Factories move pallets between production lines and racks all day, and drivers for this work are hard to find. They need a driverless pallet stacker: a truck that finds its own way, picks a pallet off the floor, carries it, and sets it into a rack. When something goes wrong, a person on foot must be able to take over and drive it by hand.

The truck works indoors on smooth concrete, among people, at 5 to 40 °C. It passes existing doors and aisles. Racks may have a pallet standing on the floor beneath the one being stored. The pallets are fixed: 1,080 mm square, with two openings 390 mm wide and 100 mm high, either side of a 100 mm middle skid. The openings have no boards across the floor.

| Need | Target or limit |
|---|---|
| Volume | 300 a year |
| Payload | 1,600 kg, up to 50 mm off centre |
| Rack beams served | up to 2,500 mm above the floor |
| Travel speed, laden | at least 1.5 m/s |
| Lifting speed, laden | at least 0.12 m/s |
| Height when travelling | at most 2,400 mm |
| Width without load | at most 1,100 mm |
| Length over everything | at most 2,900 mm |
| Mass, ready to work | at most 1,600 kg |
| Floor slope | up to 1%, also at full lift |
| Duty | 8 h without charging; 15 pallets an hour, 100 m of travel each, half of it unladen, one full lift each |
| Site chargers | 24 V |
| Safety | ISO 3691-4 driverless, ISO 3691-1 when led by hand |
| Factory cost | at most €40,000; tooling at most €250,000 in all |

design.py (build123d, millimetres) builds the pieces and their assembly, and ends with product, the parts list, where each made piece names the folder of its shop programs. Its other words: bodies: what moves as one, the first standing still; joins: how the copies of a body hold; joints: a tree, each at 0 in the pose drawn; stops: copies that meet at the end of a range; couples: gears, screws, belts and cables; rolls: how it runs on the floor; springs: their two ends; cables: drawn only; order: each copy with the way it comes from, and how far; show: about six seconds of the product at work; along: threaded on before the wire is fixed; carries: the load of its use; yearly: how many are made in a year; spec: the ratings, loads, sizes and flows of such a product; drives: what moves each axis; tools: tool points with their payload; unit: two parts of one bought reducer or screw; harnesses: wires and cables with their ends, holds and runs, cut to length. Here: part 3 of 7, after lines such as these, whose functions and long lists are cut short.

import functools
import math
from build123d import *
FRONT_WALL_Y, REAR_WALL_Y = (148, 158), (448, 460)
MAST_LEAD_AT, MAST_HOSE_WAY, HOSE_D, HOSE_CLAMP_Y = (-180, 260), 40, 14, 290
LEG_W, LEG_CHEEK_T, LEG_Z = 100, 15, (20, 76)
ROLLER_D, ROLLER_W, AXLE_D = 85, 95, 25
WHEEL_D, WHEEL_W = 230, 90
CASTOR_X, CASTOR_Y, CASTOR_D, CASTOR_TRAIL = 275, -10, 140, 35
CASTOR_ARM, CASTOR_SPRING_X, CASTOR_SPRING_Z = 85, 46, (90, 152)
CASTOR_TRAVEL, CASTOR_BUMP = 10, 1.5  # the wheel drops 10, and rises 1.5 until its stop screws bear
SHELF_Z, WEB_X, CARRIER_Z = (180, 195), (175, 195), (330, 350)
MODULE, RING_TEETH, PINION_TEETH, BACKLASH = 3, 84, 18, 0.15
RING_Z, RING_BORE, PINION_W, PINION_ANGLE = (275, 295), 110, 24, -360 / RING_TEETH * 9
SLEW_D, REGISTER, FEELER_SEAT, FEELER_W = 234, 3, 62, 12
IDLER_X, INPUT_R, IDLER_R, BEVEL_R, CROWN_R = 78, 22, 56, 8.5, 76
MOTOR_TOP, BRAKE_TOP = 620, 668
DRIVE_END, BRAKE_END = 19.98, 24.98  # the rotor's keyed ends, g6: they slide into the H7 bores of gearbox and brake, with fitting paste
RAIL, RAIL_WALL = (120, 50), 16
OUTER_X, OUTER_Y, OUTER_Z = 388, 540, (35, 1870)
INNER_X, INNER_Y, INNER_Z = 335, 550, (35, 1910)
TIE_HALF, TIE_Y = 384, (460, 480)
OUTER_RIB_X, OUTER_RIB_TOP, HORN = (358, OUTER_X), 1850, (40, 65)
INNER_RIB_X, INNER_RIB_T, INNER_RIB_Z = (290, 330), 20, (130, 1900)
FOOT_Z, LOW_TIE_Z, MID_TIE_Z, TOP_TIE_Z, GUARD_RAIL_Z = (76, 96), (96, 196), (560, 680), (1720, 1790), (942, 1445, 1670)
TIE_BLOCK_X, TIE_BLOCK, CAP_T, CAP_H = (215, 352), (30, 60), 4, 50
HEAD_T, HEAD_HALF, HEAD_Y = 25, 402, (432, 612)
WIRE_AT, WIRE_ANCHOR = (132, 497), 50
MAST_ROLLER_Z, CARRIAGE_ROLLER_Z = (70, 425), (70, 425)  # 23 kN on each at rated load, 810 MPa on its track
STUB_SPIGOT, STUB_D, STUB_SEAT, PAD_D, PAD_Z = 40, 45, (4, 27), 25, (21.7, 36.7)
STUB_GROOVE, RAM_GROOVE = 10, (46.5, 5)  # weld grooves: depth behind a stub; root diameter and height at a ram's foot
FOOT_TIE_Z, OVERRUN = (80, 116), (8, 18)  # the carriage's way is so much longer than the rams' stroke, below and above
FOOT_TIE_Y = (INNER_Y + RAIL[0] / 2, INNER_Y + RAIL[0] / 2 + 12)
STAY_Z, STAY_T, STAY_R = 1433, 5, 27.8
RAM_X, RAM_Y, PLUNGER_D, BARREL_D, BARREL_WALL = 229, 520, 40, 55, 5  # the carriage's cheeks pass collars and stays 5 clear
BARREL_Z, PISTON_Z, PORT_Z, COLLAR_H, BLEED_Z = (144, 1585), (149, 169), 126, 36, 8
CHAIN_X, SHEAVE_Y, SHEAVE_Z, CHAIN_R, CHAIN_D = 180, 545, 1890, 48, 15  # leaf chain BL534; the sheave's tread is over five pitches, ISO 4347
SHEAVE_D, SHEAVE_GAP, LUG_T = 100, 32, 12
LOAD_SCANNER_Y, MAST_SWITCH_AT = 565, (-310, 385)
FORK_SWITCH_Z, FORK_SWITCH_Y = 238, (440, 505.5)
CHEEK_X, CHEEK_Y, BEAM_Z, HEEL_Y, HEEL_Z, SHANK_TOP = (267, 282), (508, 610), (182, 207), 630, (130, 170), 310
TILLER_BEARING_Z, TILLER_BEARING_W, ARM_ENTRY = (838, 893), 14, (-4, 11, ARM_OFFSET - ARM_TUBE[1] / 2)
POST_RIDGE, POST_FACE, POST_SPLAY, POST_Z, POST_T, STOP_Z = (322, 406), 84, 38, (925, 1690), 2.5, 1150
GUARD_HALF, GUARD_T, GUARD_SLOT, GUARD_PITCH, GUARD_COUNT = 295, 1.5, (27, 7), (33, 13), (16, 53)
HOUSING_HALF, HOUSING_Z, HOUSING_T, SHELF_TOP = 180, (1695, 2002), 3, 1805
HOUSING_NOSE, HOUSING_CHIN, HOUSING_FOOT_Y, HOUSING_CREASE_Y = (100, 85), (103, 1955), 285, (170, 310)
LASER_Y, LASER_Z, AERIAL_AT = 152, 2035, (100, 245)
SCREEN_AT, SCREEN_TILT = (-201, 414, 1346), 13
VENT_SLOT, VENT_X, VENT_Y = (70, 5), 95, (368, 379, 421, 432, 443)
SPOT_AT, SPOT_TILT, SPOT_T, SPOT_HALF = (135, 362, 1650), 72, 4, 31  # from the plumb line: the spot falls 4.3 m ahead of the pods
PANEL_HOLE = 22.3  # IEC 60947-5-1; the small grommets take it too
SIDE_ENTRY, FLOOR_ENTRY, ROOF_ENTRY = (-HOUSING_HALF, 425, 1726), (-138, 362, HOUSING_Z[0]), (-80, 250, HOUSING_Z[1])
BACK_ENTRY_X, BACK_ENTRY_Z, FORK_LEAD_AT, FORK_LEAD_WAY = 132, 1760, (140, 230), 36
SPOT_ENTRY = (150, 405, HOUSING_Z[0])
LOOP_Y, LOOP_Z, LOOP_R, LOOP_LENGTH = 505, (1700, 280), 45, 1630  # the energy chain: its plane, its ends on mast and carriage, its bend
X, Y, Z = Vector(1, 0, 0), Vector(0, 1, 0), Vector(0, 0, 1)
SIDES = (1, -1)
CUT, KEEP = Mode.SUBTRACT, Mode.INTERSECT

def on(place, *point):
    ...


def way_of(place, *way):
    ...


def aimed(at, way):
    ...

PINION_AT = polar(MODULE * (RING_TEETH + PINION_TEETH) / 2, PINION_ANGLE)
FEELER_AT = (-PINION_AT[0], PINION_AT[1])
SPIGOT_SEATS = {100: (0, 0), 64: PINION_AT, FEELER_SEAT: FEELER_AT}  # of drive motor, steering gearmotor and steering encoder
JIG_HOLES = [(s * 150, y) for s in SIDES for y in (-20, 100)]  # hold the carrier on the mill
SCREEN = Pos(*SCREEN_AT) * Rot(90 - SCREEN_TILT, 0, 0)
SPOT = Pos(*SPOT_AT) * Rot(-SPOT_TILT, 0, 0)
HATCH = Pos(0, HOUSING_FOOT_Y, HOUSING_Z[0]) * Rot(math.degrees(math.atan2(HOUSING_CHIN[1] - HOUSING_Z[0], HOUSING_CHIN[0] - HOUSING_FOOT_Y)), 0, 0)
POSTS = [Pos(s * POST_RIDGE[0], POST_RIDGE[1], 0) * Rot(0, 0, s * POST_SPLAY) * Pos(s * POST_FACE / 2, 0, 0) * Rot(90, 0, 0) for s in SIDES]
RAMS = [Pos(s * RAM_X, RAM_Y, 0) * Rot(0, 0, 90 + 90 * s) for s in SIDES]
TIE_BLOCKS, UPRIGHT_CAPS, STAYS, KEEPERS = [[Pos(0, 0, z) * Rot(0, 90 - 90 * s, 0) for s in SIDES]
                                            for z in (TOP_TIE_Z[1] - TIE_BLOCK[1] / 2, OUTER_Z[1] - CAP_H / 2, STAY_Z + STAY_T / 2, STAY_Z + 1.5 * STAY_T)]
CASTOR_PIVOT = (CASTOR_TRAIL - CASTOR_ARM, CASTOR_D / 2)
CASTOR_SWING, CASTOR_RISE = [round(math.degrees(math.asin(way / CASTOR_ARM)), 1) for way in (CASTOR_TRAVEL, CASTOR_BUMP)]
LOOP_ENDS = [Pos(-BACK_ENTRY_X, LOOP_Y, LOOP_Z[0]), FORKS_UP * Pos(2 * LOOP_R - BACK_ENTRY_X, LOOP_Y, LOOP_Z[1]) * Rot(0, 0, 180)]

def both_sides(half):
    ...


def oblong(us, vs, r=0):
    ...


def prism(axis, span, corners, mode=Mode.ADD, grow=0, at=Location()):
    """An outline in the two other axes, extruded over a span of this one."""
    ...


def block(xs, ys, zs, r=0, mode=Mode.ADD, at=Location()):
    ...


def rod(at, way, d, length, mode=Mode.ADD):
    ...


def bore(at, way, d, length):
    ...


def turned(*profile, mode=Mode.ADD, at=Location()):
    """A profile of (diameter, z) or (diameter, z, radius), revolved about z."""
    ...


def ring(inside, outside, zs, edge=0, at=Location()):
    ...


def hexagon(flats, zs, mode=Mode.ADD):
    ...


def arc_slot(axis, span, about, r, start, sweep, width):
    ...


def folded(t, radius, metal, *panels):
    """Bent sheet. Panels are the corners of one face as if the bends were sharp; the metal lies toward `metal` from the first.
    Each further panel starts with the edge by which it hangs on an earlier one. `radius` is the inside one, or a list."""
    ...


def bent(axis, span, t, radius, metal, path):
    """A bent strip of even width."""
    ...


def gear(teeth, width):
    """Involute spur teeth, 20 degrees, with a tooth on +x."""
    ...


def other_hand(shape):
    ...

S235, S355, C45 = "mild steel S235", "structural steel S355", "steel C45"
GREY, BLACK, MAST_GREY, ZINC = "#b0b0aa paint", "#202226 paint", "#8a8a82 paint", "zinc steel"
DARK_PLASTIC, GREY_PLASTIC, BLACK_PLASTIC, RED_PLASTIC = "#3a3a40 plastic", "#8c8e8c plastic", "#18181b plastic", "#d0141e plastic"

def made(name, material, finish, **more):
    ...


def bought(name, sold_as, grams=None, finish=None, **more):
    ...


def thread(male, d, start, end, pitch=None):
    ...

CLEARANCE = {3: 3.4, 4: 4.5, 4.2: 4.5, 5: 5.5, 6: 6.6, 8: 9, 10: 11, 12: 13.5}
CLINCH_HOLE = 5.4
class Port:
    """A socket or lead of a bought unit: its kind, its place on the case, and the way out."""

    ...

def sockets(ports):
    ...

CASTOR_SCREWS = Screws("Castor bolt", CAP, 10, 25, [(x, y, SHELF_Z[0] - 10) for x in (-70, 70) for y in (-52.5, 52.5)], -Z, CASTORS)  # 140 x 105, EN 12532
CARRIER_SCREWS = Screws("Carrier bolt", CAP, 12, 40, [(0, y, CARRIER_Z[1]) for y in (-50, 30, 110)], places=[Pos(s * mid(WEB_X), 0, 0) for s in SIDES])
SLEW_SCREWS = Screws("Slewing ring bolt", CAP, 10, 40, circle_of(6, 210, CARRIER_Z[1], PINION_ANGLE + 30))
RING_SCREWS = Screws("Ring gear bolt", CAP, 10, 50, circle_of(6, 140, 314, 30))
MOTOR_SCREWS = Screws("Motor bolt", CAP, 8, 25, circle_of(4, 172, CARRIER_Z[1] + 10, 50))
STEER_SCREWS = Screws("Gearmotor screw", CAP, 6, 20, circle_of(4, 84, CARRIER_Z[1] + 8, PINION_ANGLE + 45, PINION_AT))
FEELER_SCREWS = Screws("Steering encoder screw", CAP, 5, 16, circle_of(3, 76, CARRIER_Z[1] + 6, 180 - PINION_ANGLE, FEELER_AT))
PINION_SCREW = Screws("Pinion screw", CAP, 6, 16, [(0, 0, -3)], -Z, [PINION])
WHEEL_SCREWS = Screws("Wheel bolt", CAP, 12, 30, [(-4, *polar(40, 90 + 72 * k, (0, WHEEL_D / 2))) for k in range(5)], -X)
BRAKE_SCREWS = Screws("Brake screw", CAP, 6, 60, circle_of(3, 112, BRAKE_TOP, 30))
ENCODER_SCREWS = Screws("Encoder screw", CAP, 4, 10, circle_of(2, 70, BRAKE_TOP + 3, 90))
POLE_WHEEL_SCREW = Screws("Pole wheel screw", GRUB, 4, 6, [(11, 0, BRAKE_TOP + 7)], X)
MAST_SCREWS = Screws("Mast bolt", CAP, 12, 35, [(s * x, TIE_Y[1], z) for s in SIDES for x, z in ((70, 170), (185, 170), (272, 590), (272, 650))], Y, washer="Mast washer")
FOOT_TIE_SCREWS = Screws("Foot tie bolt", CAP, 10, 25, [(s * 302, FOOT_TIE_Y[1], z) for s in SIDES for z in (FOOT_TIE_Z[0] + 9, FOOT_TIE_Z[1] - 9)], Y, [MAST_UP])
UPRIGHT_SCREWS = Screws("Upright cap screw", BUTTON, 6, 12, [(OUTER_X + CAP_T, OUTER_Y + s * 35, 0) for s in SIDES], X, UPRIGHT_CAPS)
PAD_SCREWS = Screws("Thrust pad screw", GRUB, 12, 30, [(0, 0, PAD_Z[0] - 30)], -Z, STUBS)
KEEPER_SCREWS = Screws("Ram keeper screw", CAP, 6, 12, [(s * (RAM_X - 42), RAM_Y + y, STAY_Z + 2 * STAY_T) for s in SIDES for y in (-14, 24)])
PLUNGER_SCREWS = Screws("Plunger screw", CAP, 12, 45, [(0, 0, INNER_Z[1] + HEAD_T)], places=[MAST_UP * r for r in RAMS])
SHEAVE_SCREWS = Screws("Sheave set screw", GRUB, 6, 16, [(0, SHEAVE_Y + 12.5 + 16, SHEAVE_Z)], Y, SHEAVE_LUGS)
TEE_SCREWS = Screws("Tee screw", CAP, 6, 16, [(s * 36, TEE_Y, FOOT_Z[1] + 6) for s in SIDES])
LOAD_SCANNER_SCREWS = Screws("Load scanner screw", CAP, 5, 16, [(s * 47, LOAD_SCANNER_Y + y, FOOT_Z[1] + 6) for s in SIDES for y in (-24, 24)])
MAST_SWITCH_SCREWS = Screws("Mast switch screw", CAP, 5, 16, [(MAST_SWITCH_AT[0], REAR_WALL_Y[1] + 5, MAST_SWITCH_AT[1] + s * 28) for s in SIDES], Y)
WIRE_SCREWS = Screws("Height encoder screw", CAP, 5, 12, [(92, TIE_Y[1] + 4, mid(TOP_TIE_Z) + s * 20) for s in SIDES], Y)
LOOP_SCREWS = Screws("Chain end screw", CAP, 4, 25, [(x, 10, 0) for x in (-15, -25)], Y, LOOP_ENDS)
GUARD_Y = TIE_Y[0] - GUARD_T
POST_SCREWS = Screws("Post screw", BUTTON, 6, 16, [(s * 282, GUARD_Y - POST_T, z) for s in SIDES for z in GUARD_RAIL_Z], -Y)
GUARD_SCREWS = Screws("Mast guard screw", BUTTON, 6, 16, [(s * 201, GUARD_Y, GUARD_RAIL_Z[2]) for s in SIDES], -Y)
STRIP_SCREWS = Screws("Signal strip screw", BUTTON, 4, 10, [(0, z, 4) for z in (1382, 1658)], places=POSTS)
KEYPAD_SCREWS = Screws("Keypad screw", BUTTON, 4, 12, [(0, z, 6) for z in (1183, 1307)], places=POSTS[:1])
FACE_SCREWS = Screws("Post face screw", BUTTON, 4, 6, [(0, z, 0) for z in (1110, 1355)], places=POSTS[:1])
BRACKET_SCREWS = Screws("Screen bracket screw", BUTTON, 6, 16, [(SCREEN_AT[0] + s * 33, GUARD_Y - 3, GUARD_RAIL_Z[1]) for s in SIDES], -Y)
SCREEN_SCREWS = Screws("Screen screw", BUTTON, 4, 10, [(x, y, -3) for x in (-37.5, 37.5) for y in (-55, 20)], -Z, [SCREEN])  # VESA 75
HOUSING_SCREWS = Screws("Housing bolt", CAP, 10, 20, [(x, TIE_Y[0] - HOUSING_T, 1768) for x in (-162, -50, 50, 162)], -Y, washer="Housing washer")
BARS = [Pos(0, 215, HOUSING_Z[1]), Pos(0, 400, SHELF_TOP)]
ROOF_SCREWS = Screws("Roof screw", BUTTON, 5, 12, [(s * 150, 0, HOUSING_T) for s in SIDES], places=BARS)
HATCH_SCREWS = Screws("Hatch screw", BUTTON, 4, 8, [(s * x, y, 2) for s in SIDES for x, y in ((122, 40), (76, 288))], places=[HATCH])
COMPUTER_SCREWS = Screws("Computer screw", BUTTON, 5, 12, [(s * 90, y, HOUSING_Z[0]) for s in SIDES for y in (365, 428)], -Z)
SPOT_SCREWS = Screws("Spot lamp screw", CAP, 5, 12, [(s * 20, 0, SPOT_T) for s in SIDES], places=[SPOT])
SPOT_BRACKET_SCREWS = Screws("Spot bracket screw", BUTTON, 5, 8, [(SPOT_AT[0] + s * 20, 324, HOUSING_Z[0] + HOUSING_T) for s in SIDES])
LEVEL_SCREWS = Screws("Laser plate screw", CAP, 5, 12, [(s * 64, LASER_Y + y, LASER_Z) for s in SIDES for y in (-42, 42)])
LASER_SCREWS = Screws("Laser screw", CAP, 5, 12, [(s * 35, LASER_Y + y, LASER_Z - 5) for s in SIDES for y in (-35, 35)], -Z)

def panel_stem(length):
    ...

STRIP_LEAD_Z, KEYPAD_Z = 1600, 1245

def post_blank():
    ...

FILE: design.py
@made("Right post", S235, BLACK)
def make_right_post():
    with BuildPart() as part:
        add(post_blank())
        for screws in (KEYPAD_SCREWS, FACE_SCREWS):
            screws.clear(POSTS[0], CLINCH_HOLE)
        bore(on(POSTS[0], 0, KEYPAD_Z, 0), way_of(POSTS[0], 0, 0, -1), 18, POST_T)
    return part.part


@made("Left post", S235, BLACK)
def make_left_post():
    return other_hand(post_blank())


def guard_slots():
    """Slot centres; two rows stay blind over the middle rail."""
    columns = [(k - (GUARD_COUNT[0] - 1) / 2) * GUARD_PITCH[0] for k in range(GUARD_COUNT[0])]
    rows = [GUARD_RAIL_Z[0] + (k + 2) * GUARD_PITCH[1] for k in range(GUARD_COUNT[1])]
    return columns, [z for z in rows if abs(z - GUARD_RAIL_Z[1]) > 14]


@made("Mast guard", "steel DC01", BLACK)
def make_mast_guard():
    columns, rows = guard_slots()
    slots = [Wire.make_polygon(oblong((x - GUARD_SLOT[0] / 2, x + GUARD_SLOT[0] / 2), (z - GUARD_SLOT[1] / 2, z + GUARD_SLOT[1] / 2))) for x in columns for z in rows]
    holes = [Wire.make_circle(CLEARANCE[6] / 2, Plane((p.X, p.Z, 0))) for p in POST_SCREWS.points + BRACKET_SCREWS.points + GUARD_SCREWS.points]
    with BuildPart() as part:
        extrude(Face(Wire.make_polygon(oblong((-GUARD_HALF, GUARD_HALF), POST_Z)), slots + holes), GUARD_T, dir=Z, clean=False)
    return part.part


@bought("Signal strip", "amber LED signal strip 250 mm, 24 V 4 W", 110, "#ffb030 plastic")
def make_signal_strip():
    with BuildPart() as part:
        prism("z", (0, 14), oblong((-14, 14), (1394, 1646), 13))
        fillet(part.faces().sort_by(Axis.Z)[-1].edges(), 8)
        prism("z", (0, 4), oblong((-8, 8), (1374, 1666), 7))
        STRIP_SCREWS.clear()
    return part.part


@bought("Keypad", "three-button CAN keypad, 24 V", 90, GREY_PLASTIC)
def make_keypad():
    with BuildPart() as part:
        prism("z", (0, 6), oblong((-20, 20), (KEYPAD_Z - 70, KEYPAD_Z + 70), 5))
        for k in (-1, 0, 1):
            turned((0, 6), (28, 6), (26, 10), (20, 10), (20, 8), (0, 9), at=Pos(0, KEYPAD_Z + 38 * k, 0))
        KEYPAD_SCREWS.clear()
    return part.part


@bought("Stop button", "emergency stop mushroom button 22 mm, two NC contacts", 45, RED_PLASTIC, threads=panel_stem(14))
def make_stop_button():
    with BuildPart() as part:
        turned((0, -16), (22, -16), (22, 0), (30, 0), (30, 8), (20, 10), (20, 14), (40, 14), (40, 25, 6), (0, 28))
    return part.part


@made("Screen bracket", S355, BLACK)
def make_screen_bracket():
    knee, foot = on(SCREEN, 0, 55, 0), on(SCREEN, 0, -68, 0)
    with BuildPart() as part:
        bent("x", (SCREEN_AT[0] - 48, SCREEN_AT[0] + 48), 3, 3, Y, [(GUARD_Y - 3, GUARD_RAIL_Z[1] + 14), (GUARD_Y - 3, knee.Z), (knee.Y, knee.Z), (foot.Y, foot.Z)])
        BRACKET_SCREWS.clear()
        SCREEN_SCREWS.clear(SCREEN)
    return part.part


TOUCHSCREEN = "8 inch touchscreen, USB-C, VESA 75"


@bought("Touchscreen", TOUCHSCREEN, 950, "#2a2c30 paint", threads=SCREEN_SCREWS.threads(3))
def make_touchscreen():
    with BuildPart() as part:
        block((-113, 113), (-80, 80), (0, 30), 5)
        block((-86, 86), (-56, 56), (28, 30), mode=CUT)
        for x in (0, 32):  # capped sockets
            turned((0, 0), (17, 0), (17, 4), (14, 4), (14, 18, 3), (0, 18), at=aimed((x, -80, 14), -Y))
        SCREEN_SCREWS.tap()
    return part.part


@bought("Touchscreen glass", TOUCHSCREEN, 70, "#d8dcf0 plastic")
def make_touchscreen_glass():
    with BuildPart() as part:
        block((-86, 86), (-56, 56), (28, 29.5))
    return part.part


@bought("Touchscreen bezel", TOUCHSCREEN, 60, "aluminium")
def make_touchscreen_bezel():
    with BuildPart() as part:
        prism("z", (24, 32), oblong((-115, 115), (-82, 82), 6))
        chamfer(part.faces().sort_by(Axis.Z)[-1].edges(), 1)
        prism("z", (24, 30), oblong((-113, 113), (-80, 80), 4), CUT)
        prism("z", (30, 32), oblong((-106, 106), (-73, 73), 3), CUT)
    return part.part


def housing_crease(z):
    top, low = HOUSING_CREASE_Y
    return top + (low - top) * (HOUSING_Z[1] - z) / (HOUSING_Z[1] - HOUSING_Z[0])


def housing_facet(y, z, less=0):
    """The point of the housing's narrowing flank at this y and z."""
    return HOUSING_HALF - (housing_crease(z) - y) * (HOUSING_HALF - HOUSING_NOSE[0]) / (HOUSING_CREASE_Y[0] - HOUSING_NOSE[1]) - less, y, z


ROOF_LINE = [(275, HOUSING_Z[1]), (350, 1880), (354, SHELF_TOP), (TIE_Y[0], SHELF_TOP)]


@made("Right housing side", S235, BLACK)
def make_right_housing_side():
    (y0, z0), (y1, z1), *shelf = [(y - 1, z - 1.5) for y, z in ROOF_LINE]
    crease = [(HOUSING_HALF, housing_crease(z), z) for z in (HOUSING_Z[0], z0)]
    back = [(y0 - 2, z0), (y0 + 1, z0 - 2), (y1, z1), *shelf, (TIE_Y[0] - 1, HOUSING_Z[0])]
    with BuildPart() as part:
        folded(HOUSING_T, 3, -X, crease + [(HOUSING_HALF, *c) for c in back],
               crease + [housing_facet(HOUSING_NOSE[1], z0), housing_facet(*HOUSING_CHIN), housing_facet(HOUSING_FOOT_Y, HOUSING_Z[0])])
    return part.part


@made("Left housing side", S235, BLACK)
def make_left_housing_side():
    with BuildPart() as part:
        add(other_hand(make_right_housing_side()))
        bore(SIDE_ENTRY, X, PANEL_HOLE, HOUSING_T)
    return part.part

@made("Housing belly", S235, BLACK)
def make_housing_belly():
    mirrored = lambda p: (-p[0], *p[1:])
    brow, chin, foot = [housing_facet(y, z, 4.6) for y, z in ((HOUSING_NOSE[1] + 1, HOUSING_Z[1] - 2), HOUSING_CHIN, (HOUSING_FOOT_Y, HOUSING_Z[0]))]
    half, back = HOUSING_HALF - HOUSING_T, TIE_Y[0]
    with BuildPart() as part:
        folded(HOUSING_T, 3, Z, both_sides([foot, (half, HOUSING_CREASE_Y[1] + 5, HOUSING_Z[0]), (half, back, HOUSING_Z[0])]),
               [foot, mirrored(foot), mirrored(chin), chin], [chin, mirrored(chin), mirrored(brow), brow],
               [(half, back, HOUSING_Z[0]), (-half, back, HOUSING_Z[0]), (-half, back, TOP_TIE_Z[1]), (half, back, TOP_TIE_Z[1])])
        prism("z", (-HOUSING_T, 0), both_sides([(108, 55, 12), (64, 272, 12)]), CUT, at=HATCH)
        HATCH_SCREWS.clear(HATCH, CLINCH_HOLE)
        COMPUTER_SCREWS.clear()
        HOUSING_SCREWS.clear()
        SPOT_BRACKET_SCREWS.clear()
        for at in (FLOOR_ENTRY, SPOT_ENTRY):
            bore(at, Z, PANEL_HOLE, HOUSING_T)
        for s in SIDES:
            bore((s * BACK_ENTRY_X, back, BACK_ENTRY_Z), -Y, 26, HOUSING_T)
    return part.part


@made("Housing hatch", S235, "#4a4846 paint")
def make_housing_hatch():
    with BuildPart() as part:
        prism("z", (0, 2), both_sides([(142, 22, 8), (119, 140), (107, 140, 4), (98, 190, 4), (110, 190), (88, 304, 8)]))
        HATCH_SCREWS.clear()
    return part.part


@made("Housing bar", S235, BLACK)
def make_housing_bar():
    with BuildPart() as part:
        block((HOUSING_T - HOUSING_HALF, HOUSING_HALF - HOUSING_T), (-10, 10), (-8, 0))
        ROOF_SCREWS.tap()
    return part.part


@made("Housing roof", S235, BLACK)
def make_housing_roof():
    h = HOUSING_HALF
    top = [(*c, HOUSING_Z[1]) for c in both_sides([HOUSING_NOSE, (h, HOUSING_CREASE_Y[0]), (h, ROOF_LINE[0][0])])]
    with BuildPart() as part:
        folded(HOUSING_T, 3, Z, top, *[[(h, *a), (-h, *a), (-h, *b), (h, *b)] for a, b in zip(ROOF_LINE, ROOF_LINE[1:])])
        for bar in BARS:
            ROOF_SCREWS.clear(bar)
        for p in LEVEL_SCREWS.points:
            bore((p.X, p.Y, HOUSING_Z[1]), Z, CLEARANCE[5], HOUSING_T)
        for at in ((*AERIAL_AT, HOUSING_Z[1]), ROOF_ENTRY):
            bore(at, Z, PANEL_HOLE, HOUSING_T)
        with BuildSketch(Plane.XY.offset(SHELF_TOP)):  # vents over the computer
            with Locations(*[(s * VENT_X, y) for s in SIDES for y in VENT_Y]):
                SlotOverall(*VENT_SLOT)
        extrude(amount=HOUSING_T, mode=CUT)
    return part.part


def spacer_threads(d, length, stud):
    return [thread(True, d, (0, 0, 0), (0, 0, -stud)), thread(False, d, (0, 0, length), (0, 0, length - 2 * d))]


def spacer(d, flats, length, stud):
    with BuildPart() as part:
        hexagon(flats, (0, length))
        rod((0, 0, 0), -Z, d, stud)
        bore((0, 0, length), -Z, d, 2 * d)
    return part.part


@bought("Laser spacer", "hex spacer M5x25, male-female", 14, "blackened steel", threads=spacer_threads(5, 25, 8))
def make_laser_spacer():
    return spacer(5, 10, 25, 8)


@made("Laser plate", S235, BLACK)
def make_laser_plate():
    with BuildPart() as part:
        prism("z", (LASER_Z - 5, LASER_Z), oblong((-74, 74), (LASER_Y - 56, LASER_Y + 56), 12))
        LEVEL_SCREWS.clear()
        LASER_SCREWS.clear()
    return part.part


LASER = "360 degree navigation laser scanner, 10 W, power over Ethernet"
LASER_PORT = Port("M12 8", (16, LASER_Y + 52, LASER_Z + 31), Y)


@bought("Laser base", LASER, 450, "#2fa78c paint", threads=LASER_SCREWS.threads(5))
def make_laser_base():
    with BuildPart() as part:
        prism("z", (LASER_Z, LASER_Z + 20), oblong((-54, 54), (LASER_Y - 56, LASER_Y + 60), 22))
        LASER_SCREWS.tap()
    return part.part


@bought("Laser body", LASER, 350, BLACK_PLASTIC)
def make_laser_body():
    with BuildPart() as part:
        prism("z", (LASER_Z + 20, LASER_Z + 62), oblong((-52, 52), (LASER_Y - 52, LASER_Y + 52), 22))
        fillet(part.faces().sort_by(Axis.Z)[-1].edges(), 10)
        prism("z", (LASER_Z + 42, LASER_Z + 46), oblong((-53.5, 53.5), (LASER_Y - 53.5, LASER_Y + 53.5), 23.5))  # the case's seam
        LASER_PORT.draw()
        rod(LASER_PORT.at - X * 32, Y, 15, 14)  # capped service socket
    return part.part


@bought("Laser window", LASER, 120, "#7a1626 plastic")
def make_laser_window():
    with BuildPart() as part:
        rod((0, LASER_Y, LASER_Z + 62), Z, 72, 52)
    return part.part


@bought("Laser cap", LASER, 30, DARK_PLASTIC)
def make_laser_cap():
    with BuildPart() as part:
        prism("z", (LASER_Z + 114, LASER_Z + 121), oblong((-39, 39), (LASER_Y - 39, LASER_Y + 39), 14))
        chamfer(part.faces().sort_by(Axis.Z)[-1].edges(), 2)
    return part.part


@bought("Aerial", "WLAN stub aerial, M22 stud, with coax lead", 90, BLACK_PLASTIC, threads=panel_stem(12))
def make_aerial():
    with BuildPart() as part:
        turned((0, -12), (22, -12), (22, 0), (40, 0), (40, 10), (36, 12), (34, 56, 5), (0, 56))
    return part.part


@made("Spot bracket", S235, BLACK)
def make_spot_bracket():
    top, foot = HOUSING_Z[0] - SPOT_T, on(SPOT, 0, 26, 0)
    knee = SPOT_AT[1] - (top - SPOT_AT[2]) / math.tan(math.radians(SPOT_TILT))
    with BuildPart() as part:
        bent("x", (SPOT_AT[0] - SPOT_HALF, SPOT_AT[0] + SPOT_HALF), SPOT_T, SPOT_T, Z, [(knee - 36, top), (knee, top), (foot.Y, foot.Z)])
        bore(SPOT_AT, way_of(SPOT, 0, 0, 1), 14, SPOT_T)
        SPOT_SCREWS.clear(SPOT)
        SPOT_BRACKET_SCREWS.tap()
    return part.part


@bought("Spot lamp", "blue LED floor spot, 24 V 6 W", 260, BLACK, threads=SPOT_SCREWS.threads(SPOT_T))
def make_spot_lamp():
    with BuildPart() as part:
        turned((0, -32), (46, -32), (48, -36), (58, -36, 2), (58, 0), (0, 0))
        SPOT_SCREWS.tap()
    return part.part


COMPUTER_PORTS = {"supply": Port("Micro-Fit 2x3", (-80, 425, 1720), -X, Y), "carriage": Port("Micro-Fit 2x2", (-80, 395, 1735), -X, Y), "screen": Port("USB-C", (-80, 362, 1738), -X, Y),
                  "height": Port("Micro-Fit 2x2", (80, 395, 1735), X, Y), "spot": Port("Micro-Fit 2x1", (80, 360, 1735), X, Y),
                  "laser": Port("RJ45", (-45, 345, 1730), -Y, X), "aerial": Port("SMA", (49, 345, 1730), -Y)}


@bought("Navigation computer", "fanless vehicle computer with isolated 24 V converter, CAN, Ethernet and WLAN, 30 W", 1400, "aluminium")
def make_navigation_computer():
    low = HOUSING_Z[0] + HOUSING_T
    with BuildPart() as part:
        block((-98, 98), (352, 440), (low, low + 4))
        block((-80, 80), (345, 440), (low, low + 52))
        for k in range(-5, 6):
            block((14 * k - 3, 14 * k + 3), (345, 440), (low + 44, low + 52), mode=CUT)
        sockets(COMPUTER_PORTS)
        COMPUTER_SCREWS.clear()
    return part.part


# ---------------------------------------------------------------- wheels


def plain_ring(inside, outside, zs, edge=0):
    with BuildPart() as part:
        ring(inside, outside, zs, edge)
    return part.part


LOAD_ROLLER, ROLLER_HUB_D = "load roller 85x95, polyurethane on a steel hub, seats 52x30", 64


@bought("Load roller", LOAD_ROLLER, 290, "#2c2a2a plastic", material="TPU")
def make_load_roller():
    half = ROLLER_W / 2
    with BuildPart() as part:
        turned((ROLLER_HUB_D, -half), (ROLLER_D, -half, 4), (ROLLER_D, half, 4), (ROLLER_HUB_D, half))
    return part.part


@bought("Load roller hub", LOAD_ROLLER, 950, "steel", material=S355)
def make_load_roller_hub():
    half, seat = ROLLER_W / 2, 51.99  # 52 M7, for four 6205: 2.8 kN on each at rated load
    with BuildPart() as part:
        turned((seat, 0.5 - half), (53, -half), (ROLLER_HUB_D, -half), (ROLLER_HUB_D, half), (53, half), (seat, half - 0.5),
               (seat, half - 30), (46, half - 30), (46, 30 - half), (seat, 30 - half))
    return part.part


@bought("Roller bearing outer", "BEARING 6205")
def make_roller_bearing_outer():
    return plain_ring(33.8, 52, (0, 15), 0.3)


@bought("Roller bearing inner", "BEARING 6205")
def make_roller_bearing_inner():
    return plain_ring(25, 33.6, (0, 15))


@bought("Roller shim", "steel spacer washer 25x32x2.4", 6, "steel")
def make_roller_shim():
    return plain_ring(25.1, 32, (-1.2, 1.2))


@made("Roller axle", C45, "blackened steel")
def make_roller_axle():
    half = LEG_W / 2 + LEG_CHEEK_T
    return plain_ring(0, AXLE_D - 0.02, (-half, half), 2.5)


TILLER_BEARING = "sealed deep-groove ball bearing 6007, 35x62x14"


@bought("Tiller bearing outer", TILLER_BEARING, 105, "steel", material="bearing steel 100Cr6")
def make_tiller_bearing_outer():
    return plain_ring(44, 62, (0, TILLER_BEARING_W), 0.3)


@bought("Tiller bearing inner", TILLER_BEARING, 50, "steel", material="bearing steel 100Cr6")
def make_tiller_bearing_inner():
    w = TILLER_BEARING_W
    with BuildPart() as part:
        turned((35, 1), (37, 0), (43.8, 0), (43.8, w), (37, w), (35, w - 1))
    return part.part


def circlip(groove, outside, thick):
    with BuildPart() as part:
        ring(groove, outside, (0, thick))
        block((0, outside), (-2, 2), (0, thick), mode=CUT)
    return part.part


@bought("Tiller circlip", "retaining clip DIN 471 35x1.5", 4, "blackened steel", material="spring steel", flexible=True)
def make_tiller_circlip():
    return circlip(33, 41, 1.5)


# Each castor presses with 1.1 kN, so that the drive wheel keeps 5 kN under rated load. Once the truck leans by a third of a degree, the low castor
# stands on its stop screws and carries like a fixed wheel. The screws are set again as the drive tyre wears.
CASTOR = "sprung heavy swivel castor 140x50, polyurethane, 600 kg, 20 travel, with adjustable bump stops"
CASTOR_SPRINGS = [Pos(s * CASTOR_SPRING_X, CASTOR_TRAIL, 0) for s in SIDES]
CASTOR_PEG_R = 50


@bought("Castor plate", CASTOR, 2000, ZINC)
def make_castor_plate():
    top = SHELF_Z[0]
    with BuildPart() as part:
        prism("z", (top - 10, top), oblong((-87.5, 87.5), (-70, 70), 12))
        turned((0, top - 27), (44, top - 27), (44, top - 21), (30, top - 21), (30, top - 10), (0, top - 10))
        CASTOR_SCREWS.clear()
    return part.part


@bought("Castor fork", CASTOR, 2300, ZINC)
def make_castor_fork():
    low, top = CASTOR_SPRING_Z[1], SHELF_Z[0] - 10.1
    y, z = CASTOR_PIVOT
    with BuildPart() as part:
        prism("z", (low, top), both_sides([(42, -46), (42, 0), (62, 20, 10), (62, 53, 16)]))
        turned((0, low), (46, low), (46, top - 10.8), (30.1, top - 10.8), (30.1, top), (0, top), mode=CUT)
        for s in SIDES:
            prism("x", sorted((s * 34, s * 42)), [(-46, low), (14, low), (14, z - 20, 10), (y - 16, z - 20, 14), (y - 16, z + 20)])
        arc_slot("x", (-42, 42), CASTOR_PIVOT, CASTOR_PEG_R, 0.1 - CASTOR_SWING, 2 * CASTOR_SWING - 0.2, 10.2)  # its lower end stops the arm
        rod((-42, y, z), X, 16, 84)
    return part.part


@bought("Castor arm", CASTOR, 750, ZINC, threads=[thread(False, 10, on(seat, 0, 0, CASTOR_SPRING_Z[0] - 8), on(seat, 0, 0, CASTOR_SPRING_Z[0] + 6)) for seat in CASTOR_SPRINGS])
def make_castor_arm():
    (y, z), seat = CASTOR_PIVOT, CASTOR_SPRING_Z[0]
    with BuildPart() as part:
        for s, spring in zip(SIDES, CASTOR_SPRINGS):
            prism("x", sorted((s * 25.2, s * 33.9)), oblong((y - 15, CASTOR_TRAIL + 18), (z - 16, z + 16), 12))
            block((s * 26, s * 63), (CASTOR_TRAIL - 17, CASTOR_TRAIL + 17), (seat - 8, seat))
            rod(on(spring, 0, 0, seat), Z, 22, 6)
            bore(on(spring, 0, 0, seat - 8), Z, 10, 14)
            rod((s * 33, y + CASTOR_PEG_R, z), X * s, 10, 9)
        rod((-30, CASTOR_TRAIL, z), X, 20, 60)
        bore((-42, y, z), X, 16.1, 84)
    return part.part


@bought("Castor stop", CASTOR, 70, ZINC, threads=[thread(True, 10, (0, 0, CASTOR_SPRING_Z[0] - 8), (0, 0, CASTOR_SPRING_Z[1] - 4))])
def make_castor_stop():  # a screw with its lock nut, inside each spring
    seat, tip = CASTOR_SPRING_Z[0] - 8, CASTOR_SPRING_Z[1] - CASTOR_BUMP
    with BuildPart() as part:
        turned((0, tip - 80), (10, tip - 80), (10, tip - 1.5), (7, tip), (0, tip))
        hexagon(16, (tip - 86.4, tip - 80))
        hexagon(16, (seat - 5, seat))
    return part.part


@bought("Castor spring", CASTOR, 108, "blackened steel", material="spring steel")
def make_castor_spring():  # eight coils of 4.5 wire, 25 N/mm, 84 free and 62 fitted
    return plain_ring(23, 32, CASTOR_SPRING_Z)


@bought("Castor wheel", CASTOR, 2000, "#8a5a20 plastic", material="TPU")
def make_castor_wheel():
    return plain_ring(20.1, CASTOR_D, (-25, 25), 4)


# ---------------------------------------------------------------- drive and steering unit

AXLE = aimed((0, 0, WHEEL_D / 2), X)
GEARBOX = "helical-bevel wheel gearbox 22.8:1, oil-filled, with taper roller bearings and shaft seal"
WHEEL = "polyurethane drive wheel 230x90, five holes"
SLEWING_RING = "sealed four-point ball slewing ring 110x234x38, centred on its outside"
TRACTION_MOTOR = "three-phase induction motor 24 V 2.3 kW with sensor bearing"
STEERING_MOTOR = "brushless steering motor 24 V 300 W with planetary gearbox 45:1 and absolute encoder"
STEERING_ENCODER = "two-channel absolute multi-turn safety encoder PL d with measuring pinion m3 z18, 24 V 2 W, M12"


def carrier_blank(allowance=0):
    with BuildPart() as part:
        prism("z", CARRIER_Z, both_sides([(180, -156, 30), (205, -80, 20), (205, 136, 10)]))
        for d, at in SPIGOT_SEATS.items():
            bore((*at, CARRIER_Z[0]), Z, d - allowance, 20)
        for at in JIG_HOLES:
            bore((*at, CARRIER_Z[0]), Z, CLEARANCE[6], 20)
        for side in CARRIER_SCREWS.places:
            CARRIER_SCREWS.clear(side)
        SLEW_SCREWS.clear()
        for screws in (MOTOR_SCREWS, STEER_SCREWS, FEELER_SCREWS):
            for p in screws.points:
                bore(p, -Z, screws.d, 40)
    return part.part


@made("Drive carrier", S355, BLACK)
def make_drive_carrier():
    with BuildPart() as part:
        add(carrier_blank())
        bore((0, 0, CARRIER_Z[0]), Z, SLEW_D, REGISTER)  # centres the slewing ring, and so the gearbox, under the motor
    return part.part


@bought("Slewing ring outer", SLEWING_RING, 4600, "steel", threads=SLEW_SCREWS.threads(20 - REGISTER))
def make_slewing_ring_outer():
    rim, top = SLEW_D - 0.05, CARRIER_Z[0] + REGISTER
    with BuildPart() as part:
        turned((170.1, 300), (rim, 300), (rim, top - 0.5), (rim - 1, top), (170.1, top), (170.1, 318.05), (182.2, 312), (170.1, 305.95))
        SLEW_SCREWS.tap()
    return part.part


@bought("Slewing ring inner", SLEWING_RING, 3000, "steel")
def make_slewing_ring_inner():
    with BuildPart() as part:
        turned((RING_BORE, RING_Z[1]), (170, RING_Z[1]), (170, 306), (182, 312), (170, 318), (170, 326), (RING_BORE, 326))
        RING_SCREWS.clear()
        for p in RING_SCREWS.points:
            bore(p, Z, 18, 15)
    return part.part


@made("Ring gear", C45, "blackened steel")
def make_ring_gear():
    width = RING_Z[1] - RING_Z[0]
    with BuildPart() as part:
        gear(RING_TEETH, width)
        turned((0, 0), (RING_BORE + 2, 0), (RING_BORE, 1), (RING_BORE, width), (0, width), mode=CUT)
        RING_SCREWS.clear(Pos(0, 0, -RING_Z[0]))
    return part.part


PINION_BORE, KEY_W, KEYWAY_TO = 20, 6, 12.8  # keyway to DIN 6885


@made("Steering pinion", "case-hardening steel 16MnCr5", "blackened steel")
def make_steering_pinion():
    with BuildPart() as part:
        gear(PINION_TEETH, PINION_W)
        turned((0, 0), (PINION_BORE, 0), (PINION_BORE, PINION_W - 0.5), (PINION_BORE + 1, PINION_W), (0, PINION_W), mode=CUT)
        block((0, KEYWAY_TO), (-KEY_W / 2, KEY_W / 2), (0, PINION_W), mode=CUT)
    return part.part


@bought("Pinion washer", "shaft end washer 6.6x30x3", 15, ZINC)
def make_pinion_washer():
    return plain_ring(6.6, 30, (-3, 0))


@bought("Steering motor", STEERING_MOTOR, 5200, "black paint")
def make_steering_motor():
    top = CARRIER_Z[1]
    with BuildPart() as part:
        turned((25.05, 318), (62, 318), (63.95, 319), (63.95, top), (98, top), (98, top + 8), (70, top + 8), (70, 450), (72, 452), (72, 570, 4), (56, 570), (56, 596, 4), (0, 596),
               (0, 356), (32, 356), (32, 345), (25.05, 345), at=Pos(*PINION_AT, 0))
        STEER_SCREWS.clear()
    return part.part


@bought("Steering shaft", STEERING_MOTOR, 400, "steel", threads=PINION_SCREW.threads(3.5))
def make_steering_shaft():
    with BuildPart() as part:
        turned((0, 0.5), (19, 0.5), (19.98, 1), (19.98, PINION_W), (25, PINION_W), (25, 72.1), (31.8, 72.1), (31.8, 82.9), (0, 82.9))
        block((0, 12.5), (-2.99, 2.99), (3, 21))  # parallel key 6x6
        PINION_SCREW.tap()
    return part.part


FEELER_PORT = Port("M12 8", (*FEELER_AT, 415), Z)


@bought("Steering encoder", STEERING_ENCODER, 620, "aluminium")
def make_steering_encoder():  # reads the ring gear itself, for the safety controller
    top, spigot = CARRIER_Z[1], FEELER_SEAT - 0.05
    with BuildPart() as part:
        turned((12.05, 300), (spigot - 2, 300), (spigot, 301), (spigot, top), (88, top), (88, top + 6), (58, top + 6), (58, FEELER_PORT.at.Z, 4), (0, FEELER_PORT.at.Z),
               (0, 335), (18, 335), (18, 329), (12.05, 329), at=Pos(*FEELER_AT, 0))
        FEELER_PORT.draw()
        FEELER_SCREWS.clear()
    return part.part


@bought("Measuring pinion", STEERING_ENCODER, 80, BLACK_PLASTIC, material="acetal (POM)")
def make_measuring_pinion():
    with BuildPart() as part:
        gear(PINION_TEETH, FEELER_W)
        turned((0, FEELER_W), (12, FEELER_W), (12, 50.1), (17.8, 50.1), (17.8, 55.9), (0, 55.9))
    return part.part


@bought("Gearbox case", GEARBOX, 17000, "#34383c paint", threads=RING_SCREWS.threads(39, 14))
def make_gearbox_case():
    with BuildPart() as part:
        turned((0, 238), (200, 238, 6), (200, RING_Z[0]), (RING_BORE - 0.05, RING_Z[0]), (RING_BORE - 0.05, 303), (RING_BORE - 2, 304), (0, 304))
        rod((IDLER_X, 0, 238), Z, 126, 27)
        prism("z", (WHEEL_D / 2, 240), oblong((53, 108), (-48, 48), 14))
        turned((0, 52), (170, 52, 6), (170, 102, 12), (70, 106), (66, 114), (0, 114), at=AXLE)
        for x, d, z0, z1 in ((IDLER_X, 116, 244, 260), (0, 50, 244, 260), (0, 30.05, 260, 304), (IDLER_X, 24.05, 170, 244)):
            bore((x, 0, z0), Z, d, z1 - z0)
        turned((0, 50), (50.05, 50), (50.05, 58.9), (156, 58.9), (156, 94), (40.05, 94), (40.05, 106.1), (0, 106.1), mode=CUT, at=AXLE)
        for p in RING_SCREWS.points:
            bore(p, -Z, RING_SCREWS.d, RING_SCREWS.length + 3)
    return part.part


@bought("Gearbox input", GEARBOX, 350, "steel")
def make_gearbox_input():  # a hollow shaft in the gearbox's own bearings; the rotor's key drives it
    with BuildPart() as part:
        turned((0, 244.1), (2 * INPUT_R - 0.4, 244.1), (2 * INPUT_R - 0.4, 259.9), (30, 259.9), (30, 310), (20, 310), (20, 275), (0, 275))
        block((0, 12.8), (-3, 3), (275, 310), mode=CUT)
    return part.part


@bought("Gearbox idler", GEARBOX, 1300, "steel")
def make_gearbox_idler():
    with BuildPart() as part:
        turned((0, 168), (13, 168), (2 * BEVEL_R, 193), (24, 194), (24, 244.1), (2 * IDLER_R - 0.4, 244.1), (2 * IDLER_R - 0.4, 259.9), (0, 259.9))
    return part.part


@bought("Gearbox output", GEARBOX, 3700, "steel", threads=WHEEL_SCREWS.threads(14, 14))
def make_gearbox_output():
    with BuildPart() as part:
        turned((0, -3), (43, -3), (44.95, -2), (44.95, 10), (110, 10), (110, 24), (50, 24), (50, 59), (2 * CROWN_R, 59), (2 * CROWN_R, 69), (106, 71), (100, 66), (40, 66),
               (40, 106), (0, 106), at=AXLE)
        WHEEL_SCREWS.tap()
    return part.part


@bought("Drive wheel rim", WHEEL, 6500, "#34383c paint")
def make_drive_wheel_rim():
    half = WHEEL_W / 2
    with BuildPart() as part:
        turned((45, -4), (160, -4, 6), (168, -half), (184, -half), (184, half), (168, half), (160, 10, 6), (45, 10), at=AXLE)
        WHEEL_SCREWS.clear()
    return part.part


@bought("Drive tyre", WHEEL, 1700, "#8a5a20 plastic", material="TPU")
def make_drive_tyre():
    return plain_ring(184, WHEEL_D, (-WHEEL_W / 2, WHEEL_W / 2), 5)


PHASE_STUDS, PHASE_Z = [(-95, y) for y in (-32, 0, 32)], 600


def terminal(at, z, d=8):
    """A stud on an 8 mm boss."""
    rod((*at, z), Z, d + 10, 8)
    rod((*at, z + 8), Z, d, 16)


def stud_threads(studs, z, d=8):
    return [thread(True, d, (*s, z), (*s, z + 16)) for s in studs]


@bought("Traction stator", TRACTION_MOTOR, 17500, "aluminium", threads=BRAKE_SCREWS.threads(BRAKE_TOP - MOTOR_TOP) + stud_threads(PHASE_STUDS, PHASE_Z))
def make_traction_stator():
    top = CARRIER_Z[1]
    with BuildPart() as part:
        turned((25.05, top - 8), (98, top - 8), (99.95, top - 7), (99.95, top), (190, top), (190, top + 10), (150, top + 10), (150, 400), (156, 400), (156, 570), (150, 570),
               (150, MOTOR_TOP, 5), (25.05, MOTOR_TOP), (25.05, 580), (91, 580), (91, 390), (25.05, 390))
        block((-110, -65), (-48, 48), (572, PHASE_Z - 8), 3)  # terminal board
        for stud in PHASE_STUDS:
            terminal(stud, PHASE_Z - 8)
        MOTOR_SCREWS.clear()
        BRAKE_SCREWS.tap()
    return part.part


@bought("Traction rotor", TRACTION_MOTOR, 8500, "steel")
def make_traction_rotor():
    with BuildPart() as part:
        turned((0, 277), (18, 277), (DRIVE_END, 278), (DRIVE_END, 311), (25, 311), (25, 390.1), (40, 390.1), (40, 410), (90, 410), (90, 560), (40, 560), (40, 579.9), (25, 579.9),
               (25, MOTOR_TOP), (BRAKE_END, MOTOR_TOP), (BRAKE_END, 644), (23, 645), (12, 645), (12, 690), (0, 690))
        block((0, 12.5), (-2.99, 2.99), (280, 305))  # parallel key 6x6
        block((0, 15.5), (-3.99, 3.99), (627, 639))  # parallel key 8x7
        block((5, 6), (-6, 6), (BRAKE_TOP, 690), mode=CUT)  # flat for the pole wheel's screw
    return part.part


BRAKE = "spring-applied disc brake 24 V 25 W, 20 N m"


@bought("Brake", BRAKE, 2900, ZINC, threads=ENCODER_SCREWS.threads(3))
def make_brake():
    with BuildPart() as part:
        turned((40, MOTOR_TOP), (128, MOTOR_TOP), (128, BRAKE_TOP, 2), (28, BRAKE_TOP), (28, 640), (100, 640), (100, 626), (40, 626))
        BRAKE_SCREWS.clear()
        ENCODER_SCREWS.tap()
    return part.part


@bought("Brake disc", BRAKE, 300, "blackened steel")
def make_brake_disc():
    with BuildPart() as part:
        ring(25, 96, (626.2, 639.8))
        block((0, 15.8), (-4, 4), (626, 640), mode=CUT)
    return part.part


SPEED_PORT = Port("M12 8", (-29, 0, 686), -X)


@bought("Speed encoder", "bearingless safety speed encoder, 24 V, M12", 180, BLACK_PLASTIC)
def make_speed_encoder():
    with BuildPart() as part:
        turned((44, BRAKE_TOP), (80, BRAKE_TOP), (80, BRAKE_TOP + 3), (58, BRAKE_TOP + 3), (58, 700, 3), (0, 700), (0, 692), (44, 692))
        SPEED_PORT.draw()
        ENCODER_SCREWS.clear()
    return part.part


@bought("Pole wheel", "magnetic pole wheel 43, bore 12, for the bearingless speed encoder", 45, "aluminium", threads=POLE_WHEEL_SCREW.threads(0, 5))
def make_pole_wheel():
    low = BRAKE_TOP + 2
    with BuildPart() as part:
        turned((12.02, low), (24, low), (24, low + 10), (43, low + 10), (43, low + 20), (12.02, low + 20))
        bore(POLE_WHEEL_SCREW.points[0] + X * 2, -X, POLE_WHEEL_SCREW.d, 10)
    return part.part


# ---------------------------------------------------------------- mast


def channel(zs):
    """The rolled mast channel: its back on x = 0, open toward -x."""
    half, deep, w = RAIL[0] / 2, RAIL[1], RAIL_WALL
    prism("z", zs, [(0, -half), (0, half), (-deep, half), (-deep, half - w), (-w, half - w), (-w, w - half), (-deep, w - half), (-deep, -half)])


@made("Outer upright", S355, BLACK)
def make_outer_upright():
    with BuildPart() as part:
        channel(OUTER_Z)
        UPRIGHT_SCREWS.tap(Pos(-OUTER_X, -OUTER_Y, 0) * UPRIGHT_CAPS[0])
    return part.part


@made("Outer rib", S355, GREY)
def make_outer_rib():  # on the upright's front flange, from the middle tie up; it adds 46% to its stiffness
    half = (OUTER_RIB_X[1] - OUTER_RIB_X[0]) / 2
    with BuildPart() as part:
        block((-half, half), TIE_Y, (MID_TIE_Z[1], OUTER_RIB_TOP))
    return part.part


@made("Inner rib", S355, MAST_GREY)
def make_inner_rib():  # on the upright's back flange; it adds 59% to its stiffness
    half, back = (INNER_RIB_X[1] - INNER_RIB_X[0]) / 2, INNER_Y + RAIL[0] / 2
    with BuildPart() as part:
        block((-half, half), (back, back + INNER_RIB_T), INNER_RIB_Z)
    return part.part


@made("Upright horn", S355, MAST_GREY)
def make_upright_horn():  # carries the back flange on, and leads the rollers in when the inner mast is lowered into place
    (wide, high), back = HORN, OUTER_Y + RAIL[0] / 2
    with BuildPart() as part:
        block((-wide / 2, wide / 2), (back - RAIL_WALL, back), (OUTER_Z[1], OUTER_Z[1] + high))
    return part.part


def stub_seat(at, way, thick):
    """A stub's hole, countersunk from behind for its weld."""
    turned((0, 0), (STUB_SPIGOT + 2 * STUB_GROOVE, 0), (STUB_SPIGOT, STUB_GROOVE), (STUB_SPIGOT, thick), (0, thick), mode=CUT, at=aimed(at, way))


@made("Upright cap", S235, BLACK)
def make_upright_cap():
    back = OUTER_Y + RAIL[0] / 2 + CAP_T
    with BuildPart() as part:
        bent("z", (-CAP_H / 2, CAP_H / 2), CAP_T, CAP_T, X, [(OUTER_X, OUTER_Y - 48), (OUTER_X, back), (OUTER_X - 36, back)])
        UPRIGHT_SCREWS.clear()
    return part.part


@made("Right inner upright", S355, "#4a4a4c paint")
def make_right_inner_upright():
    with BuildPart() as part:
        channel(INNER_Z)
        for z in MAST_ROLLER_Z:
            stub_seat((-RAIL_WALL, OUTER_Y - INNER_Y, z), X, RAIL_WALL)
        for p in FOOT_TIE_SCREWS.points[:2]:
            bore((p.X - INNER_X, RAIL[0] / 2, p.Z), -Y, FOOT_TIE_SCREWS.d, RAIL_WALL)
    return part.part


@made("Left inner upright", S355, "#4a4a4c paint")
def make_left_inner_upright():
    return other_hand(make_right_inner_upright())


def tie(zs, half=TIE_HALF):
    block((-half, half), TIE_Y, zs)


def tap_through(screws, z, shift=0):
    for p in screws.points:
        if p.Z == z:
            bore((p.X, TIE_Y[0], z - shift), Y, screws.d, 20)


@made("Low tie", S355, BLACK)
def make_low_tie():
    with BuildPart() as part:
        tie(LOW_TIE_Z)
        bore((0, TIE_Y[0], PORT_Z), Y, MAST_HOSE_WAY, 20)
        MAST_SCREWS.clear()
    return part.part


@made("Middle tie", S355, BLACK)
def make_middle_tie():
    with BuildPart() as part:
        tie(MID_TIE_Z)
        MAST_SCREWS.clear()
    return part.part


@made("Guard rail", S355, BLACK)
def make_guard_rail():
    with BuildPart() as part:
        tie((-20, 20), OUTER_RIB_X[0])
        for screws in (POST_SCREWS, BRACKET_SCREWS):
            tap_through(screws, GUARD_RAIL_Z[1], GUARD_RAIL_Z[1])
        tap_through(GUARD_SCREWS, GUARD_RAIL_Z[2], GUARD_RAIL_Z[2])
    return part.part


@made("Top tie", S355, MAST_GREY)
def make_top_tie():
    with BuildPart() as part:
        tie(TOP_TIE_Z, OUTER_RIB_X[0])
        tap_through(HOUSING_SCREWS, HOUSING_SCREWS.points[0].Z)
        WIRE_SCREWS.tap()
        for s in SIDES:
            bore((s * BACK_ENTRY_X, TIE_Y[0], BACK_ENTRY_Z), Y, 20, 20)
    return part.part


@made("Tie block", S355, MAST_GREY)
def make_tie_block():  # stiffens the top tie between chain anchor and upright
    (inner, outer), (thick, high) = TIE_BLOCK_X, TIE_BLOCK
    with BuildPart() as part:
        prism("z", (-high / 2, high / 2), [(inner, TIE_Y[0]), (inner + thick, TIE_Y[0] - thick), (outer, TIE_Y[0] - thick), (outer, TIE_Y[0])])
    return part.part


@made("Mast foot", S355, BLACK)
def make_mast_foot():
    with BuildPart() as part:
        block((3 - CHEEK_X[0], CHEEK_X[0] - 3), (TIE_Y[0], 600), FOOT_Z)
        for ram in RAMS:
            turned((0, FOOT_Z[0]), (22.4, FOOT_Z[0]), (11, FOOT_Z[0] + 5.7), (11, FOOT_Z[1]), (0, FOOT_Z[1]), mode=CUT, at=ram)
        for screws in (TEE_SCREWS, LOAD_SCANNER_SCREWS):
            for p in screws.points:
                bore(p, -Z, screws.d, 40)
    return part.part


def stay_plate(corners):
    """A plate round a ram's barrel."""
    prism("z", (-STAY_T / 2, STAY_T / 2), corners, at=Pos(RAM_X, RAM_Y, 0))
    bore((RAM_X, RAM_Y, -STAY_T / 2), Z, 2 * STAY_R, STAY_T)

@made("Ram stay", S355, BLACK)
def make_ram_stay():  # open toward the forks, from where the ram is set in
    root, r = TIE_Y[1] - RAM_Y, STAY_R
    with BuildPart() as part:
        stay_plate([(-53, root), (33, root), (33, 8), (r, 8), (r, 0), (-r, 0), (-r, 35, 4), (-53, 35, 6)])
        KEEPER_SCREWS.tap(STAYS[0].inverse())
    return part.part


@made("Ram keeper", S355, BLACK)
def make_ram_keeper():  # screwed on the stay, it closes it behind the barrel
    r = STAY_R
    with BuildPart() as part:
        stay_plate([(-53, -25, 6), (-r, -25, 4), (-r, 0), (0, 0), (32, 8), (32, 38, 28), (-53, 38, 6)])
        KEEPER_SCREWS.clear(KEEPERS[0].inverse())
    return part.part


@made("Anchor lug", S355, MAST_GREY)
def make_anchor_lug():
    with BuildPart() as part:
        block((-17, 17), (TIE_Y[1] - SHEAVE_Y + CHAIN_R, 23), (-25, 0))
        bore((0, 0, 0), -Z, 16.5, 25)
    return part.part


@made("Lead lug", S355, BLACK)
def make_lead_lug():
    with BuildPart() as part:
        block((-35, 5), (TIE_Y[1] - LOOP_Y, -10), (-35, 15))
        LOOP_SCREWS.tap()
    return part.part


@made("Chain trough", S235, BLACK)
def make_chain_trough():  # keeps the energy chain's hanging strand from swinging
    with BuildPart() as part:
        block((0, 25), (TIE_Y[1] - LOOP_Y, LOOP_Y - TIE_Y[1]), (MID_TIE_Z[0], LOOP_Z[0] - 40))
        block((3, 25), (TIE_Y[1] - LOOP_Y + 3, LOOP_Y - TIE_Y[1] - 3), (MID_TIE_Z[0], LOOP_Z[0]), mode=CUT)
    return part.part


ENERGY_CHAIN = f"energy chain 10x15, bend radius {LOOP_R}, with end brackets and cable clamps"


@bought("Chain end", ENERGY_CHAIN, 18, BLACK_PLASTIC, material="PA6")
def make_chain_end():
    with BuildPart() as part:
        block((-32, 10), (-10, 10), (-10, 10), 2)
        bore((0, 0, -10), Z, 5.3, 20)
        LOOP_SCREWS.clear()
    return part.part


@bought("Energy chain", ENERGY_CHAIN, 240, BLACK_PLASTIC, material="PA6")
def make_energy_chain():
    top, end = (on(place, 0, 0, -10) for place in LOOP_ENDS)
    low = (top.Z + end.Z - LOOP_LENGTH + math.pi * LOOP_R) / 2
    with BuildPart() as part:
        with BuildLine(Plane.XZ.offset(-LOOP_Y)):
            Line((top.X, top.Z), (top.X, low))
            ThreePointArc((top.X, low), (top.X + LOOP_R, low - LOOP_R), (end.X, low))
            Line((end.X, low), (end.X, end.Z))
        with BuildSketch(Plane(top)):
            Rectangle(15, 19)
            Rectangle(10, 15, mode=CUT)
        sweep()
    return part.part


LOAD_SCANNER_PORT = Port("M12 8", (-40, LOAD_SCANNER_Y, FOOT_Z[1] + 16), -X)
MAST_SWITCH_PORT = Port("M12 4", (MAST_SWITCH_AT[0] + 20, REAR_WALL_Y[1] + 13, MAST_SWITCH_AT[1]), X)


@bought("Load scanner", "compact safety laser scanner 270 degrees, 24 V 6 W, M12", 800, "#1c1e20 plastic")
def make_load_scanner():  # looks along the legs, 146 above the floor, under forks that are raised 200 or more
    low = FOOT_Z[1]
    with BuildPart() as part:
        block((-54, 54), (LOAD_SCANNER_Y - 32, LOAD_SCANNER_Y + 32), (low, low + 6))
        prism("z", (low, low + 36), oblong((-40, 40), (LOAD_SCANNER_Y - 40, LOAD_SCANNER_Y + 40), 10))
        turned((0, low + 36), (62, low + 36), (74, low + 66), (76, low + 66), (76, low + 80, 4), (0, low + 80), at=Pos(0, LOAD_SCANNER_Y, 0))
        LOAD_SCANNER_PORT.draw()
        LOAD_SCANNER_SCREWS.clear()
    return part.part


@bought("Mast switch", "inductive safety switch 40x40x26, range 8, two monitored outputs, PL d, 24 V, M12", 110, "#e8c414 plastic")
def make_mast_switch():  # sees the inner upright until the forks are 700 up
    x, z = MAST_SWITCH_AT
    with BuildPart() as part:
        block((x - 20, x + 20), (REAR_WALL_Y[1], REAR_WALL_Y[1] + 26), (z - 20, z + 20), 2)
        block((x - 10, x + 10), (REAR_WALL_Y[1], REAR_WALL_Y[1] + 5), (z - 35, z + 35))
        MAST_SWITCH_PORT.draw()
        MAST_SWITCH_SCREWS.clear()
    return part.part


FORK_SWITCH_PORT = Port("M12 4", (0, 0, FORK_SWITCH_Y[0]), -Z, Y)


@bought("Fork switch", "inductive safety switch M12x1, flush, range 4, two monitored outputs, PL d, 24 V, M12", 35, "#e8c414 plastic",
        threads=[thread(True, 12, (0, 0, FORK_SWITCH_Y[0]), (0, 0, FORK_SWITCH_Y[1]), 1)])
def make_fork_switch():  # sees the carriage's cheek until the forks are 200 up; only so long may the load scanner's field be muted
    with BuildPart() as part:
        ring(0, 12, FORK_SWITCH_Y)
        FORK_SWITCH_PORT.draw()
    return part.part


@bought("Fork switch nut", "lock nut M12x1, 17 across, 4 high", 4, ZINC, threads=[thread(False, 12, (0, 0, 0), (0, 0, 4), 1)])
def make_fork_switch_nut():
    return nut(12, 17, 4)


@made("Mast head", S355, "#8e8e88 paint")
def make_mast_head():
    front, back = HEAD_Y
    slot = CHAIN_X - SHEAVE_GAP / 2, CHAIN_X + SHEAVE_GAP / 2
    with BuildPart() as part:
        prism("z", (INNER_Z[1], INNER_Z[1] + HEAD_T),
              both_sides([(290, front - 12), (HEAD_HALF, front + 4, 12), (HEAD_HALF, 515, 12), (INNER_X + 8, 530), (INNER_X + 8, back), (slot[1], back), (slot[1], 480, 6), (slot[0], 480, 6),
                          (slot[0], back), (141, back, 10), (111, 474, 15)]))
        for ram in RAMS:
            PLUNGER_SCREWS.clear(ram)
        for s in SIDES:  # the roller tracks are greased through these
            prism("z", (INNER_Z[1], INNER_Z[1] + HEAD_T), oblong((s * (INNER_X - RAIL[1]), s * (INNER_X - RAIL_WALL)), (INNER_Y - 42, INNER_Y + 36), 6), CUT)
    return part.part


@made("Wire anchor", S235, BLACK)
def make_wire_anchor():  # a length of square tube under the mast head; the height encoder's wire ends in it
    (x, y), top = WIRE_AT, INNER_Z[1]
    section = oblong((y - WIRE_ANCHOR / 2, y + WIRE_ANCHOR / 2), (top - WIRE_ANCHOR, top), 6)
    with BuildPart() as part:
        prism("x", (x - 26, x + 16), section)
        prism("x", (x - 26, x + 16), section, CUT, -3)
        bore((x, y, top - WIRE_ANCHOR), Z, CLEARANCE[4], 3)
    return part.part


@made("Sheave lug", S355, BLACK)
def make_sheave_lug():
    y, z = SHEAVE_Y, SHEAVE_Z
    with BuildPart() as part:
        prism("x", (-LUG_T / 2, LUG_T / 2), [(y - 60, INNER_Z[1]), (y - 30, z - 32, 20), (y + 32, z - 32, 20), (y + 32, INNER_Z[1])])
        bore((-LUG_T / 2, y, z), X, 25, LUG_T)
        bore((0, y, z), Y, SHEAVE_SCREWS.d, 40)
    return part.part


@made("Foot tie", S355, BLACK)
def make_foot_tie():
    with BuildPart() as part:
        block((-INNER_X + 2, INNER_X - 2), FOOT_TIE_Y, FOOT_TIE_Z)
        FOOT_TIE_SCREWS.clear()
    return part.part


def stub_blank():
    (start, stop), seat = STUB_SEAT, STUB_D - 0.02
    with BuildPart() as part:
        turned((0, -15), (STUB_SPIGOT - 3.1, -15), (STUB_SPIGOT - 0.1, -13.5), (STUB_SPIGOT - 0.1, 0), (54, 0), (54, start), (seat, start),
               (seat, stop), (42.5, stop), (42.5, stop + 1.85), (seat, stop + 1.85), (seat, stop + 5.5), (seat - 1, stop + 6), (0, stop + 6))  # groove to DIN 471
    return part.part


@made("Roller stub", S355, "steel")
def make_roller_stub():  # welded from behind in the groove round its spigot, and ground flush
    floor = PAD_Z[0] - 1.7
    with BuildPart() as part:
        add(stub_blank())
        turned((0, floor - 0.3 * PAD_D), (PAD_D, floor), (PAD_D, PAD_Z[1]), (0, PAD_Z[1]), mode=CUT)
        bore((0, 0, floor), -Z, PAD_SCREWS.d, 40)
    return part.part


@made("Thrust pad", "phosphor bronze", "bronze")
def make_thrust_pad():  # greased, it takes the side thrust; its screw sets it 0.3 from the channel's web, and pushes it out when worn
    return plain_ring(0, PAD_D + 0.02, PAD_Z, 1)


MAST_ROLLER, MAST_ROLLER_D = "hardened, sealed full-complement mast roller bearing 45x87.6x32, 100 kN static", RAIL[0] - 2 * RAIL_WALL - 0.4
